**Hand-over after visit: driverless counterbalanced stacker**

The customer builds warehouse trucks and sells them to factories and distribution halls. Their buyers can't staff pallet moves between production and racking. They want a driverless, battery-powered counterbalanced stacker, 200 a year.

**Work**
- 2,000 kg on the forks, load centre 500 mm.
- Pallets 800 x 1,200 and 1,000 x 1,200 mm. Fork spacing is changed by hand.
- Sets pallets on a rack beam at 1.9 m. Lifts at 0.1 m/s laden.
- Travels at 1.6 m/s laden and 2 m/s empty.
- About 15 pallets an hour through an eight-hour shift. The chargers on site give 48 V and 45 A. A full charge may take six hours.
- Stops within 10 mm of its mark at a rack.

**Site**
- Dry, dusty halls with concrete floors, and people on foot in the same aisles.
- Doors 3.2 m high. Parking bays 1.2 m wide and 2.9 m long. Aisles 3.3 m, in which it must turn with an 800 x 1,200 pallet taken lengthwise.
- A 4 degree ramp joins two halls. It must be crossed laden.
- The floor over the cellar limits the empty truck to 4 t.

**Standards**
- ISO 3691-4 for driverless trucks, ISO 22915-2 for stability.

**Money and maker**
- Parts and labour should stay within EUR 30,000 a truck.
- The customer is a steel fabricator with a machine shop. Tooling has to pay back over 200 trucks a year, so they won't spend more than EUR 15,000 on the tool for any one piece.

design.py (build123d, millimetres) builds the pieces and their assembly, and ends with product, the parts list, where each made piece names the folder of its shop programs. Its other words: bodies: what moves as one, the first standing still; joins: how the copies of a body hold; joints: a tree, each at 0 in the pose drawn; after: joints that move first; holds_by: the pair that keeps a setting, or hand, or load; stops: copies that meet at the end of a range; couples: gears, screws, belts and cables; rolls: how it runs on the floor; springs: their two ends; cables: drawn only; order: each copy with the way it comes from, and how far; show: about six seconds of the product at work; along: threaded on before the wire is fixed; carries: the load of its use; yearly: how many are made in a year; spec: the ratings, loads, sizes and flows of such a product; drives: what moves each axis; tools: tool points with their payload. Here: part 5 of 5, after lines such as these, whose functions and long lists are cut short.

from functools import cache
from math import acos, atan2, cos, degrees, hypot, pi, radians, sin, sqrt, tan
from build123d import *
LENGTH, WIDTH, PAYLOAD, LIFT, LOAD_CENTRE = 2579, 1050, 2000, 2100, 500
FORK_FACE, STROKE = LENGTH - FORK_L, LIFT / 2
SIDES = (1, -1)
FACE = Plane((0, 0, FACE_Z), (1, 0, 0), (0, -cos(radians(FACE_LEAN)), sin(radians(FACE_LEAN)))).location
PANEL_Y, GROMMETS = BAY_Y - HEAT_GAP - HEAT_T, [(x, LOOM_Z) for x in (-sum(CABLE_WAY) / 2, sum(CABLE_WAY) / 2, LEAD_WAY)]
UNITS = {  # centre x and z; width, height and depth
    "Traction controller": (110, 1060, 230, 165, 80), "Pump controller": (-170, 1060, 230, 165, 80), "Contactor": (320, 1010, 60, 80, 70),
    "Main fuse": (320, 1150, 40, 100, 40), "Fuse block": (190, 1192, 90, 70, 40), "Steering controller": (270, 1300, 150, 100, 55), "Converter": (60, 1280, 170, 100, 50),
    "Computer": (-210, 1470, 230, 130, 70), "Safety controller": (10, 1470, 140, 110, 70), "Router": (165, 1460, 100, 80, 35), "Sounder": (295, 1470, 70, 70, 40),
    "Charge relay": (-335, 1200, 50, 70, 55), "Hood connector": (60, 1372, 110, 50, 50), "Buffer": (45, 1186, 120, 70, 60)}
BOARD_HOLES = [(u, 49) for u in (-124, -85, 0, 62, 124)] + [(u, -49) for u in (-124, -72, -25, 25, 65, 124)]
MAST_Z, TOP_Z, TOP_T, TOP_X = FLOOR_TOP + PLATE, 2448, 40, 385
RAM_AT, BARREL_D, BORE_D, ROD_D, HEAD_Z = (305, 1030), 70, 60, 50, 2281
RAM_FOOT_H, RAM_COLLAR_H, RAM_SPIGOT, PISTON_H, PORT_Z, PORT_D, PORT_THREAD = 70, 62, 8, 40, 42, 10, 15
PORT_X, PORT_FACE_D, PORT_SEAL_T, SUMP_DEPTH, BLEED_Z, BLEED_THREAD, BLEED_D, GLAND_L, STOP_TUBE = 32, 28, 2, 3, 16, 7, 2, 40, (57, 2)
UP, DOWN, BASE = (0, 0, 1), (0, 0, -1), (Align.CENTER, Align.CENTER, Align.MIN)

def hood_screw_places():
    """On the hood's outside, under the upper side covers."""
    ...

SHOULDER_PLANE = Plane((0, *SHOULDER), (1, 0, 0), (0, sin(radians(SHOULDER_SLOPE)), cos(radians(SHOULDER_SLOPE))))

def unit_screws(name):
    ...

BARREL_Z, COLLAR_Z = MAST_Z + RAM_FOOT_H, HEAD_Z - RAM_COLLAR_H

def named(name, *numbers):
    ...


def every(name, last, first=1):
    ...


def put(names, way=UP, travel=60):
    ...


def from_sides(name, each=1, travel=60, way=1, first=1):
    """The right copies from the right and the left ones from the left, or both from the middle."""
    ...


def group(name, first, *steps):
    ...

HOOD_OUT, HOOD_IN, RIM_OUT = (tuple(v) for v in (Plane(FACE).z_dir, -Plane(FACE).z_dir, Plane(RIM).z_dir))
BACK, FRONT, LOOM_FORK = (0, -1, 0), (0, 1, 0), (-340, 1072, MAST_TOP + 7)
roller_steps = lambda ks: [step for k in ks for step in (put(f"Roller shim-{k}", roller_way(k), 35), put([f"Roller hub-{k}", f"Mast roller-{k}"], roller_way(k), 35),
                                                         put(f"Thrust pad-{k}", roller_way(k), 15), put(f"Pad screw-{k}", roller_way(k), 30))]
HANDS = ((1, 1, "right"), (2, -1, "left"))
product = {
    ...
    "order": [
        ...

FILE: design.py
        group("inner mast", "Top plate-1", put("Corner pad-1", BACK, 10), put(every("Sheave bracket", 2), DOWN, 20), *from_sides("Roller stub", 1, 15, -1, 9), put(every("Inner rail", 2), DOWN, 20), put(every("Inner tie", 2), BACK, 20),
              *from_sides("Roller stub", 2, 15), *roller_steps(range(1, 5)), *from_sides("Roller shim", 1, 35, -1, 9), *[put(f"@{hand} sheave", (-s, 0, 0), 45) for _, s, hand in HANDS],
              put("End cap-1", (1, 0, 0), 15), put("Cap screw-1", (1, 0, 0), 30), put("Pulley pin-1", (-1, 0, 0), 15), put("Loom pulley-1", (-1, 0, 0), 32), put("End cap-2", (-1, 0, 0), 15),
              put("Pulley screw-1", (-1, 0, 0), 70), put(every("Loom clip", 5, 2), BACK, 10), put(every("Clip screw", 5, 2), BACK, 15), put("Cable bush-3", UP, 20), put("@carriage", DOWN, 700)),
        *[step for k in (1, 2) for step in (
            group(f"barrel {k}", f"Cylinder barrel-{k}", put(f"Cylinder foot-{k}", DOWN, 15), put(f"Cylinder collar-{k}", UP, 15)),
            group(f"rod {k}", f"Cylinder rod-{k}", put(f"Guide piston-{k}", DOWN, 10), put(f"Piston screw-{k}", DOWN, 65), put(f"Stop tube-{k}", UP, 2120)),
            group(f"gland {k}", f"Gland-{k}", put(f"Rod seal-{k}", UP, 25), put(f"Wiper-{k}", UP, 12), put(f"O-ring-{k}", DOWN, 12)),
            group(f"cylinder {k}", f"@barrel {k}", put(f"@rod {k}", UP, 2000), put(f"@gland {k}", UP, 210)))],
        *[group(f"{hand} fork", f"Fork-{k}", put([f"Upper hook-{k}", f"Lower hook-{k}"], BACK, 10), put(f"Tip sensor-{k}", DOWN, 12)) for k, _, hand in HANDS],
        group("tensioner", "Loom sleeve-1", put("Loom gland-1", DOWN, 15), put("Loom spring-1", UP, 145)),
        group("mast", "Mast foot-1", put(every("Outer rail", 2), UP, 20), put("Upper tie-1", UP, 400), put([*every("Mast lug", 2), *every("Cylinder band", 2), *every("Tie gusset", 2)], BACK, 20), put("Switch post-1", UP, 20),
              group("switch", "Height switch-1", put("Switch nut-2", BACK, 30)), put("@switch", BACK, 35), put("Switch nut-1", FRONT, 25),
              put("@cylinder 1", UP, 1900), put("@cylinder 2", UP, 1900), put(every("Cylinder screw", 2), DOWN, 45), *from_sides("Port seal", 1, 10, -1), *from_sides("Burst valve", 1, 15, -1),
              *from_sides("Bleed screw", 1, 15, -1), put("@tensioner", DOWN, 70), put("Sleeve circlip-1", UP, 10),
              put(["Hose tee-1", "Height encoder-1", "Home switch-1"], UP, 20), put(every("Foot plate screw", 6), UP, 120),
              put("@anchor 1", UP, 95), put("@anchor 2", UP, 95), put("@inner mast", UP, 2350), put(every("Rod screw", 2), UP, 65), *from_sides("Mast stop", 1, 50),
              *[put([f"Button box-{k}", f"Button head-{k}"], (s, 0, 0), 20) for k, s, _ in HANDS], *from_sides("Button screw", 2, 20),
              put(named("Anchor nut", 1, 2), DOWN, 65), put(named("Anchor nut", 5, 6), DOWN, 50), put("@right fork", (1, 0, 0), 420), put("@left fork", (-1, 0, 0), 420)),
        put("@mast", FRONT, 450), put(every("Lug shim", 2), UP, 330), *from_sides("Lug washer", 3, 10), *from_sides("Lug bolt", 3, 55),
        put(every("Mast washer", 4), DOWN, 10), put(every("Mast bolt", 4), DOWN, 55),
        put("Battery-1", UP, 780), put(every("Battery bolt", 2), FRONT, 45), put("Battery plug-1", BACK, 30),
        group("front wall", "Front wall-1", put(every("Upper hood bracket", 2), BACK, 10), *from_sides("Cover standoff", 2, 30, -1), put(every("Plate standoff", 4), FRONT, 22), put(every("Grommet", len(GROMMETS)), FRONT, 10),
              *from_sides("Flap socket", 1, 30), *from_sides("Socket screw", 2, 15), *from_sides("Socket nut", 2, 10, -1),
              put("Fan-1", (-1, 0, 0), 20), put("Fan guard-1", (-1, 0, 0), 10), put("Fan filter-1", (1, 0, 0), 10), put(every("Fan screw", 4), (-1, 0, 0), 45), put(every("Fan nut", 4), (1, 0, 0), 10)),
        put("@front wall", UP, 120), put(every("Wall screw", 4), UP, 15),

        group("electrics", "Cooling plate-1", put([f"{name}-1" for name in UNITS], BACK, 10), put(every("Unit screw", sum(len(unit_screws(name)) for name in UNITS)), BACK, 15),
              put(every("Board standoff", len(BOARD_HOLES)), BACK, 10), put("Distribution board-1", BACK, 10), put(every("Board screw", len(BOARD_HOLES)), BACK, 10)),
        put("@electrics", BACK, 450), put(every("Plate screw", 4), BACK, 20),
        put(every("Pack mount", 4), UP, 12), put("Power pack-1", UP, 40), put(every("Pack screw", 4), UP, 18), put("Battery lid-1", UP, 20), put(every("Lid screw", 4), UP, 15),
        put(["Latch body-1", "Latch pin-1"], UP, 65), put(["Latch body-2", "Latch pin-2"], UP, 65), put(every("Fork stop", 4), UP, 20),
        group("backrest", "Backrest hoop-1", put("Backrest rail-1", FRONT, 60), put(every("Backrest upright", 7), FRONT, 60)), put("@backrest", FRONT, 90), *from_sides("Backrest screw", 3, 30),
        group("arch", "Arch-1", put(["Lidar body-1", "Lidar window-1", "Lidar cap-1"], UP, 50), put(every("Lidar screw", 2), UP, 35), put("Mast camera-1", (-1, 0, 0), 10), put(every("Mast camera screw", 2), (1, 0, 0), 20)),
        put("@arch", UP, 50), *from_sides("Arch screw", 2, 25), put(["Lamp base-1", "Lamp lens-1"], UP, 10), put(every("Lamp screw", 2), UP, 15),
        put("Right lower cover-1", (1, 0, 0), 150), put("Left lower cover-1", (-1, 0, 0), 150), *[put(f"Shoulder screw-{k}", tuple(SHOULDER_PLANE.z_dir), 15) for k in range(1, 5)], put(every("Sill screw", 2), DOWN, 25),
        put("Right wheel guard-1", (1, 0, 0), 10), put("Left wheel guard-1", (-1, 0, 0), 10), *from_sides("Guard screw", 2, 50),
        group("hood", "Hood-1", put(["Screen frame-1", "Screen glass-1"], HOOD_OUT, 50), put(["Light strip-1", "Stop button-1", "Key switch-1", "Start button-1", "Mode switch-1", "Brow-1"], HOOD_OUT, 50),
              put("Obstacle camera-1", tuple(-Plane(FACE).y_dir), 90), put([*every("Stud nut", 6), *every("Panel nut", 4), *every("Brow screw", 4)], HOOD_IN, 45)),
        put("@hood", RIM_OUT, 350), *[put(f"Hood {name}-{k}", tuple(Plane(place).z_dir), 15) for k, place in enumerate(hood_screw_places(), 1) for name in ("washer", "screw")],
        *[step for k, s, hand in HANDS for step in (group(f"{hand} cover", f"Upper cover-{k}", put(f"Cover edge-{k}", (-s, 0, 0), 10)), put(f"@{hand} cover", (s, 0, 0), 40))],
        *from_sides("Small cover washer", 1, 10), *from_sides("Small cover washer", 1, 10, first=3), *from_sides("Large cover washer", 1, 10),
        *[step for first in (1, 3, 5) for step in from_sides("Cover screw", 1, 25, first=first)],
    ],
    "show": [
        {"move": {"roll": 700}, "seconds": 1.2}, {"move": {"mast": 100}, "seconds": 0.6}, {"move": {"roll": 0}, "seconds": 1.2},
        {"move": {"steer": 70}, "seconds": 0.6}, {"move": {"steer": 0}, "seconds": 0.5}, {"move": {"mast": STROKE}, "seconds": 1.6},
        {"move": {"roll": 400}, "seconds": 0.8}, {"move": {"mast": STROKE - 60}, "seconds": 0.4}, {"move": {"roll": 0}, "seconds": 0.7}, {"move": {"mast": 0}, "seconds": 1.2},
    ],
    "spec": {
        "size": [WIDTH, LENGTH, None], "volts": 48, "run_hours": 8, "loads": [{"in": name, "bar": 160} for name in every("Cylinder barrel", 2)],
        "flows": [{"of": "oil", "bar": 160, "in": [s * (RAM_AT[0] - PORT_X - 45), RAM_AT[1], MAST_Z + PORT_Z], "out": [s * RAM_AT[0], RAM_AT[1], BARREL_Z + RAM_SPIGOT - SUMP_DEPTH / 2]} for s in SIDES],
        "grams": 3360000,
    },
}
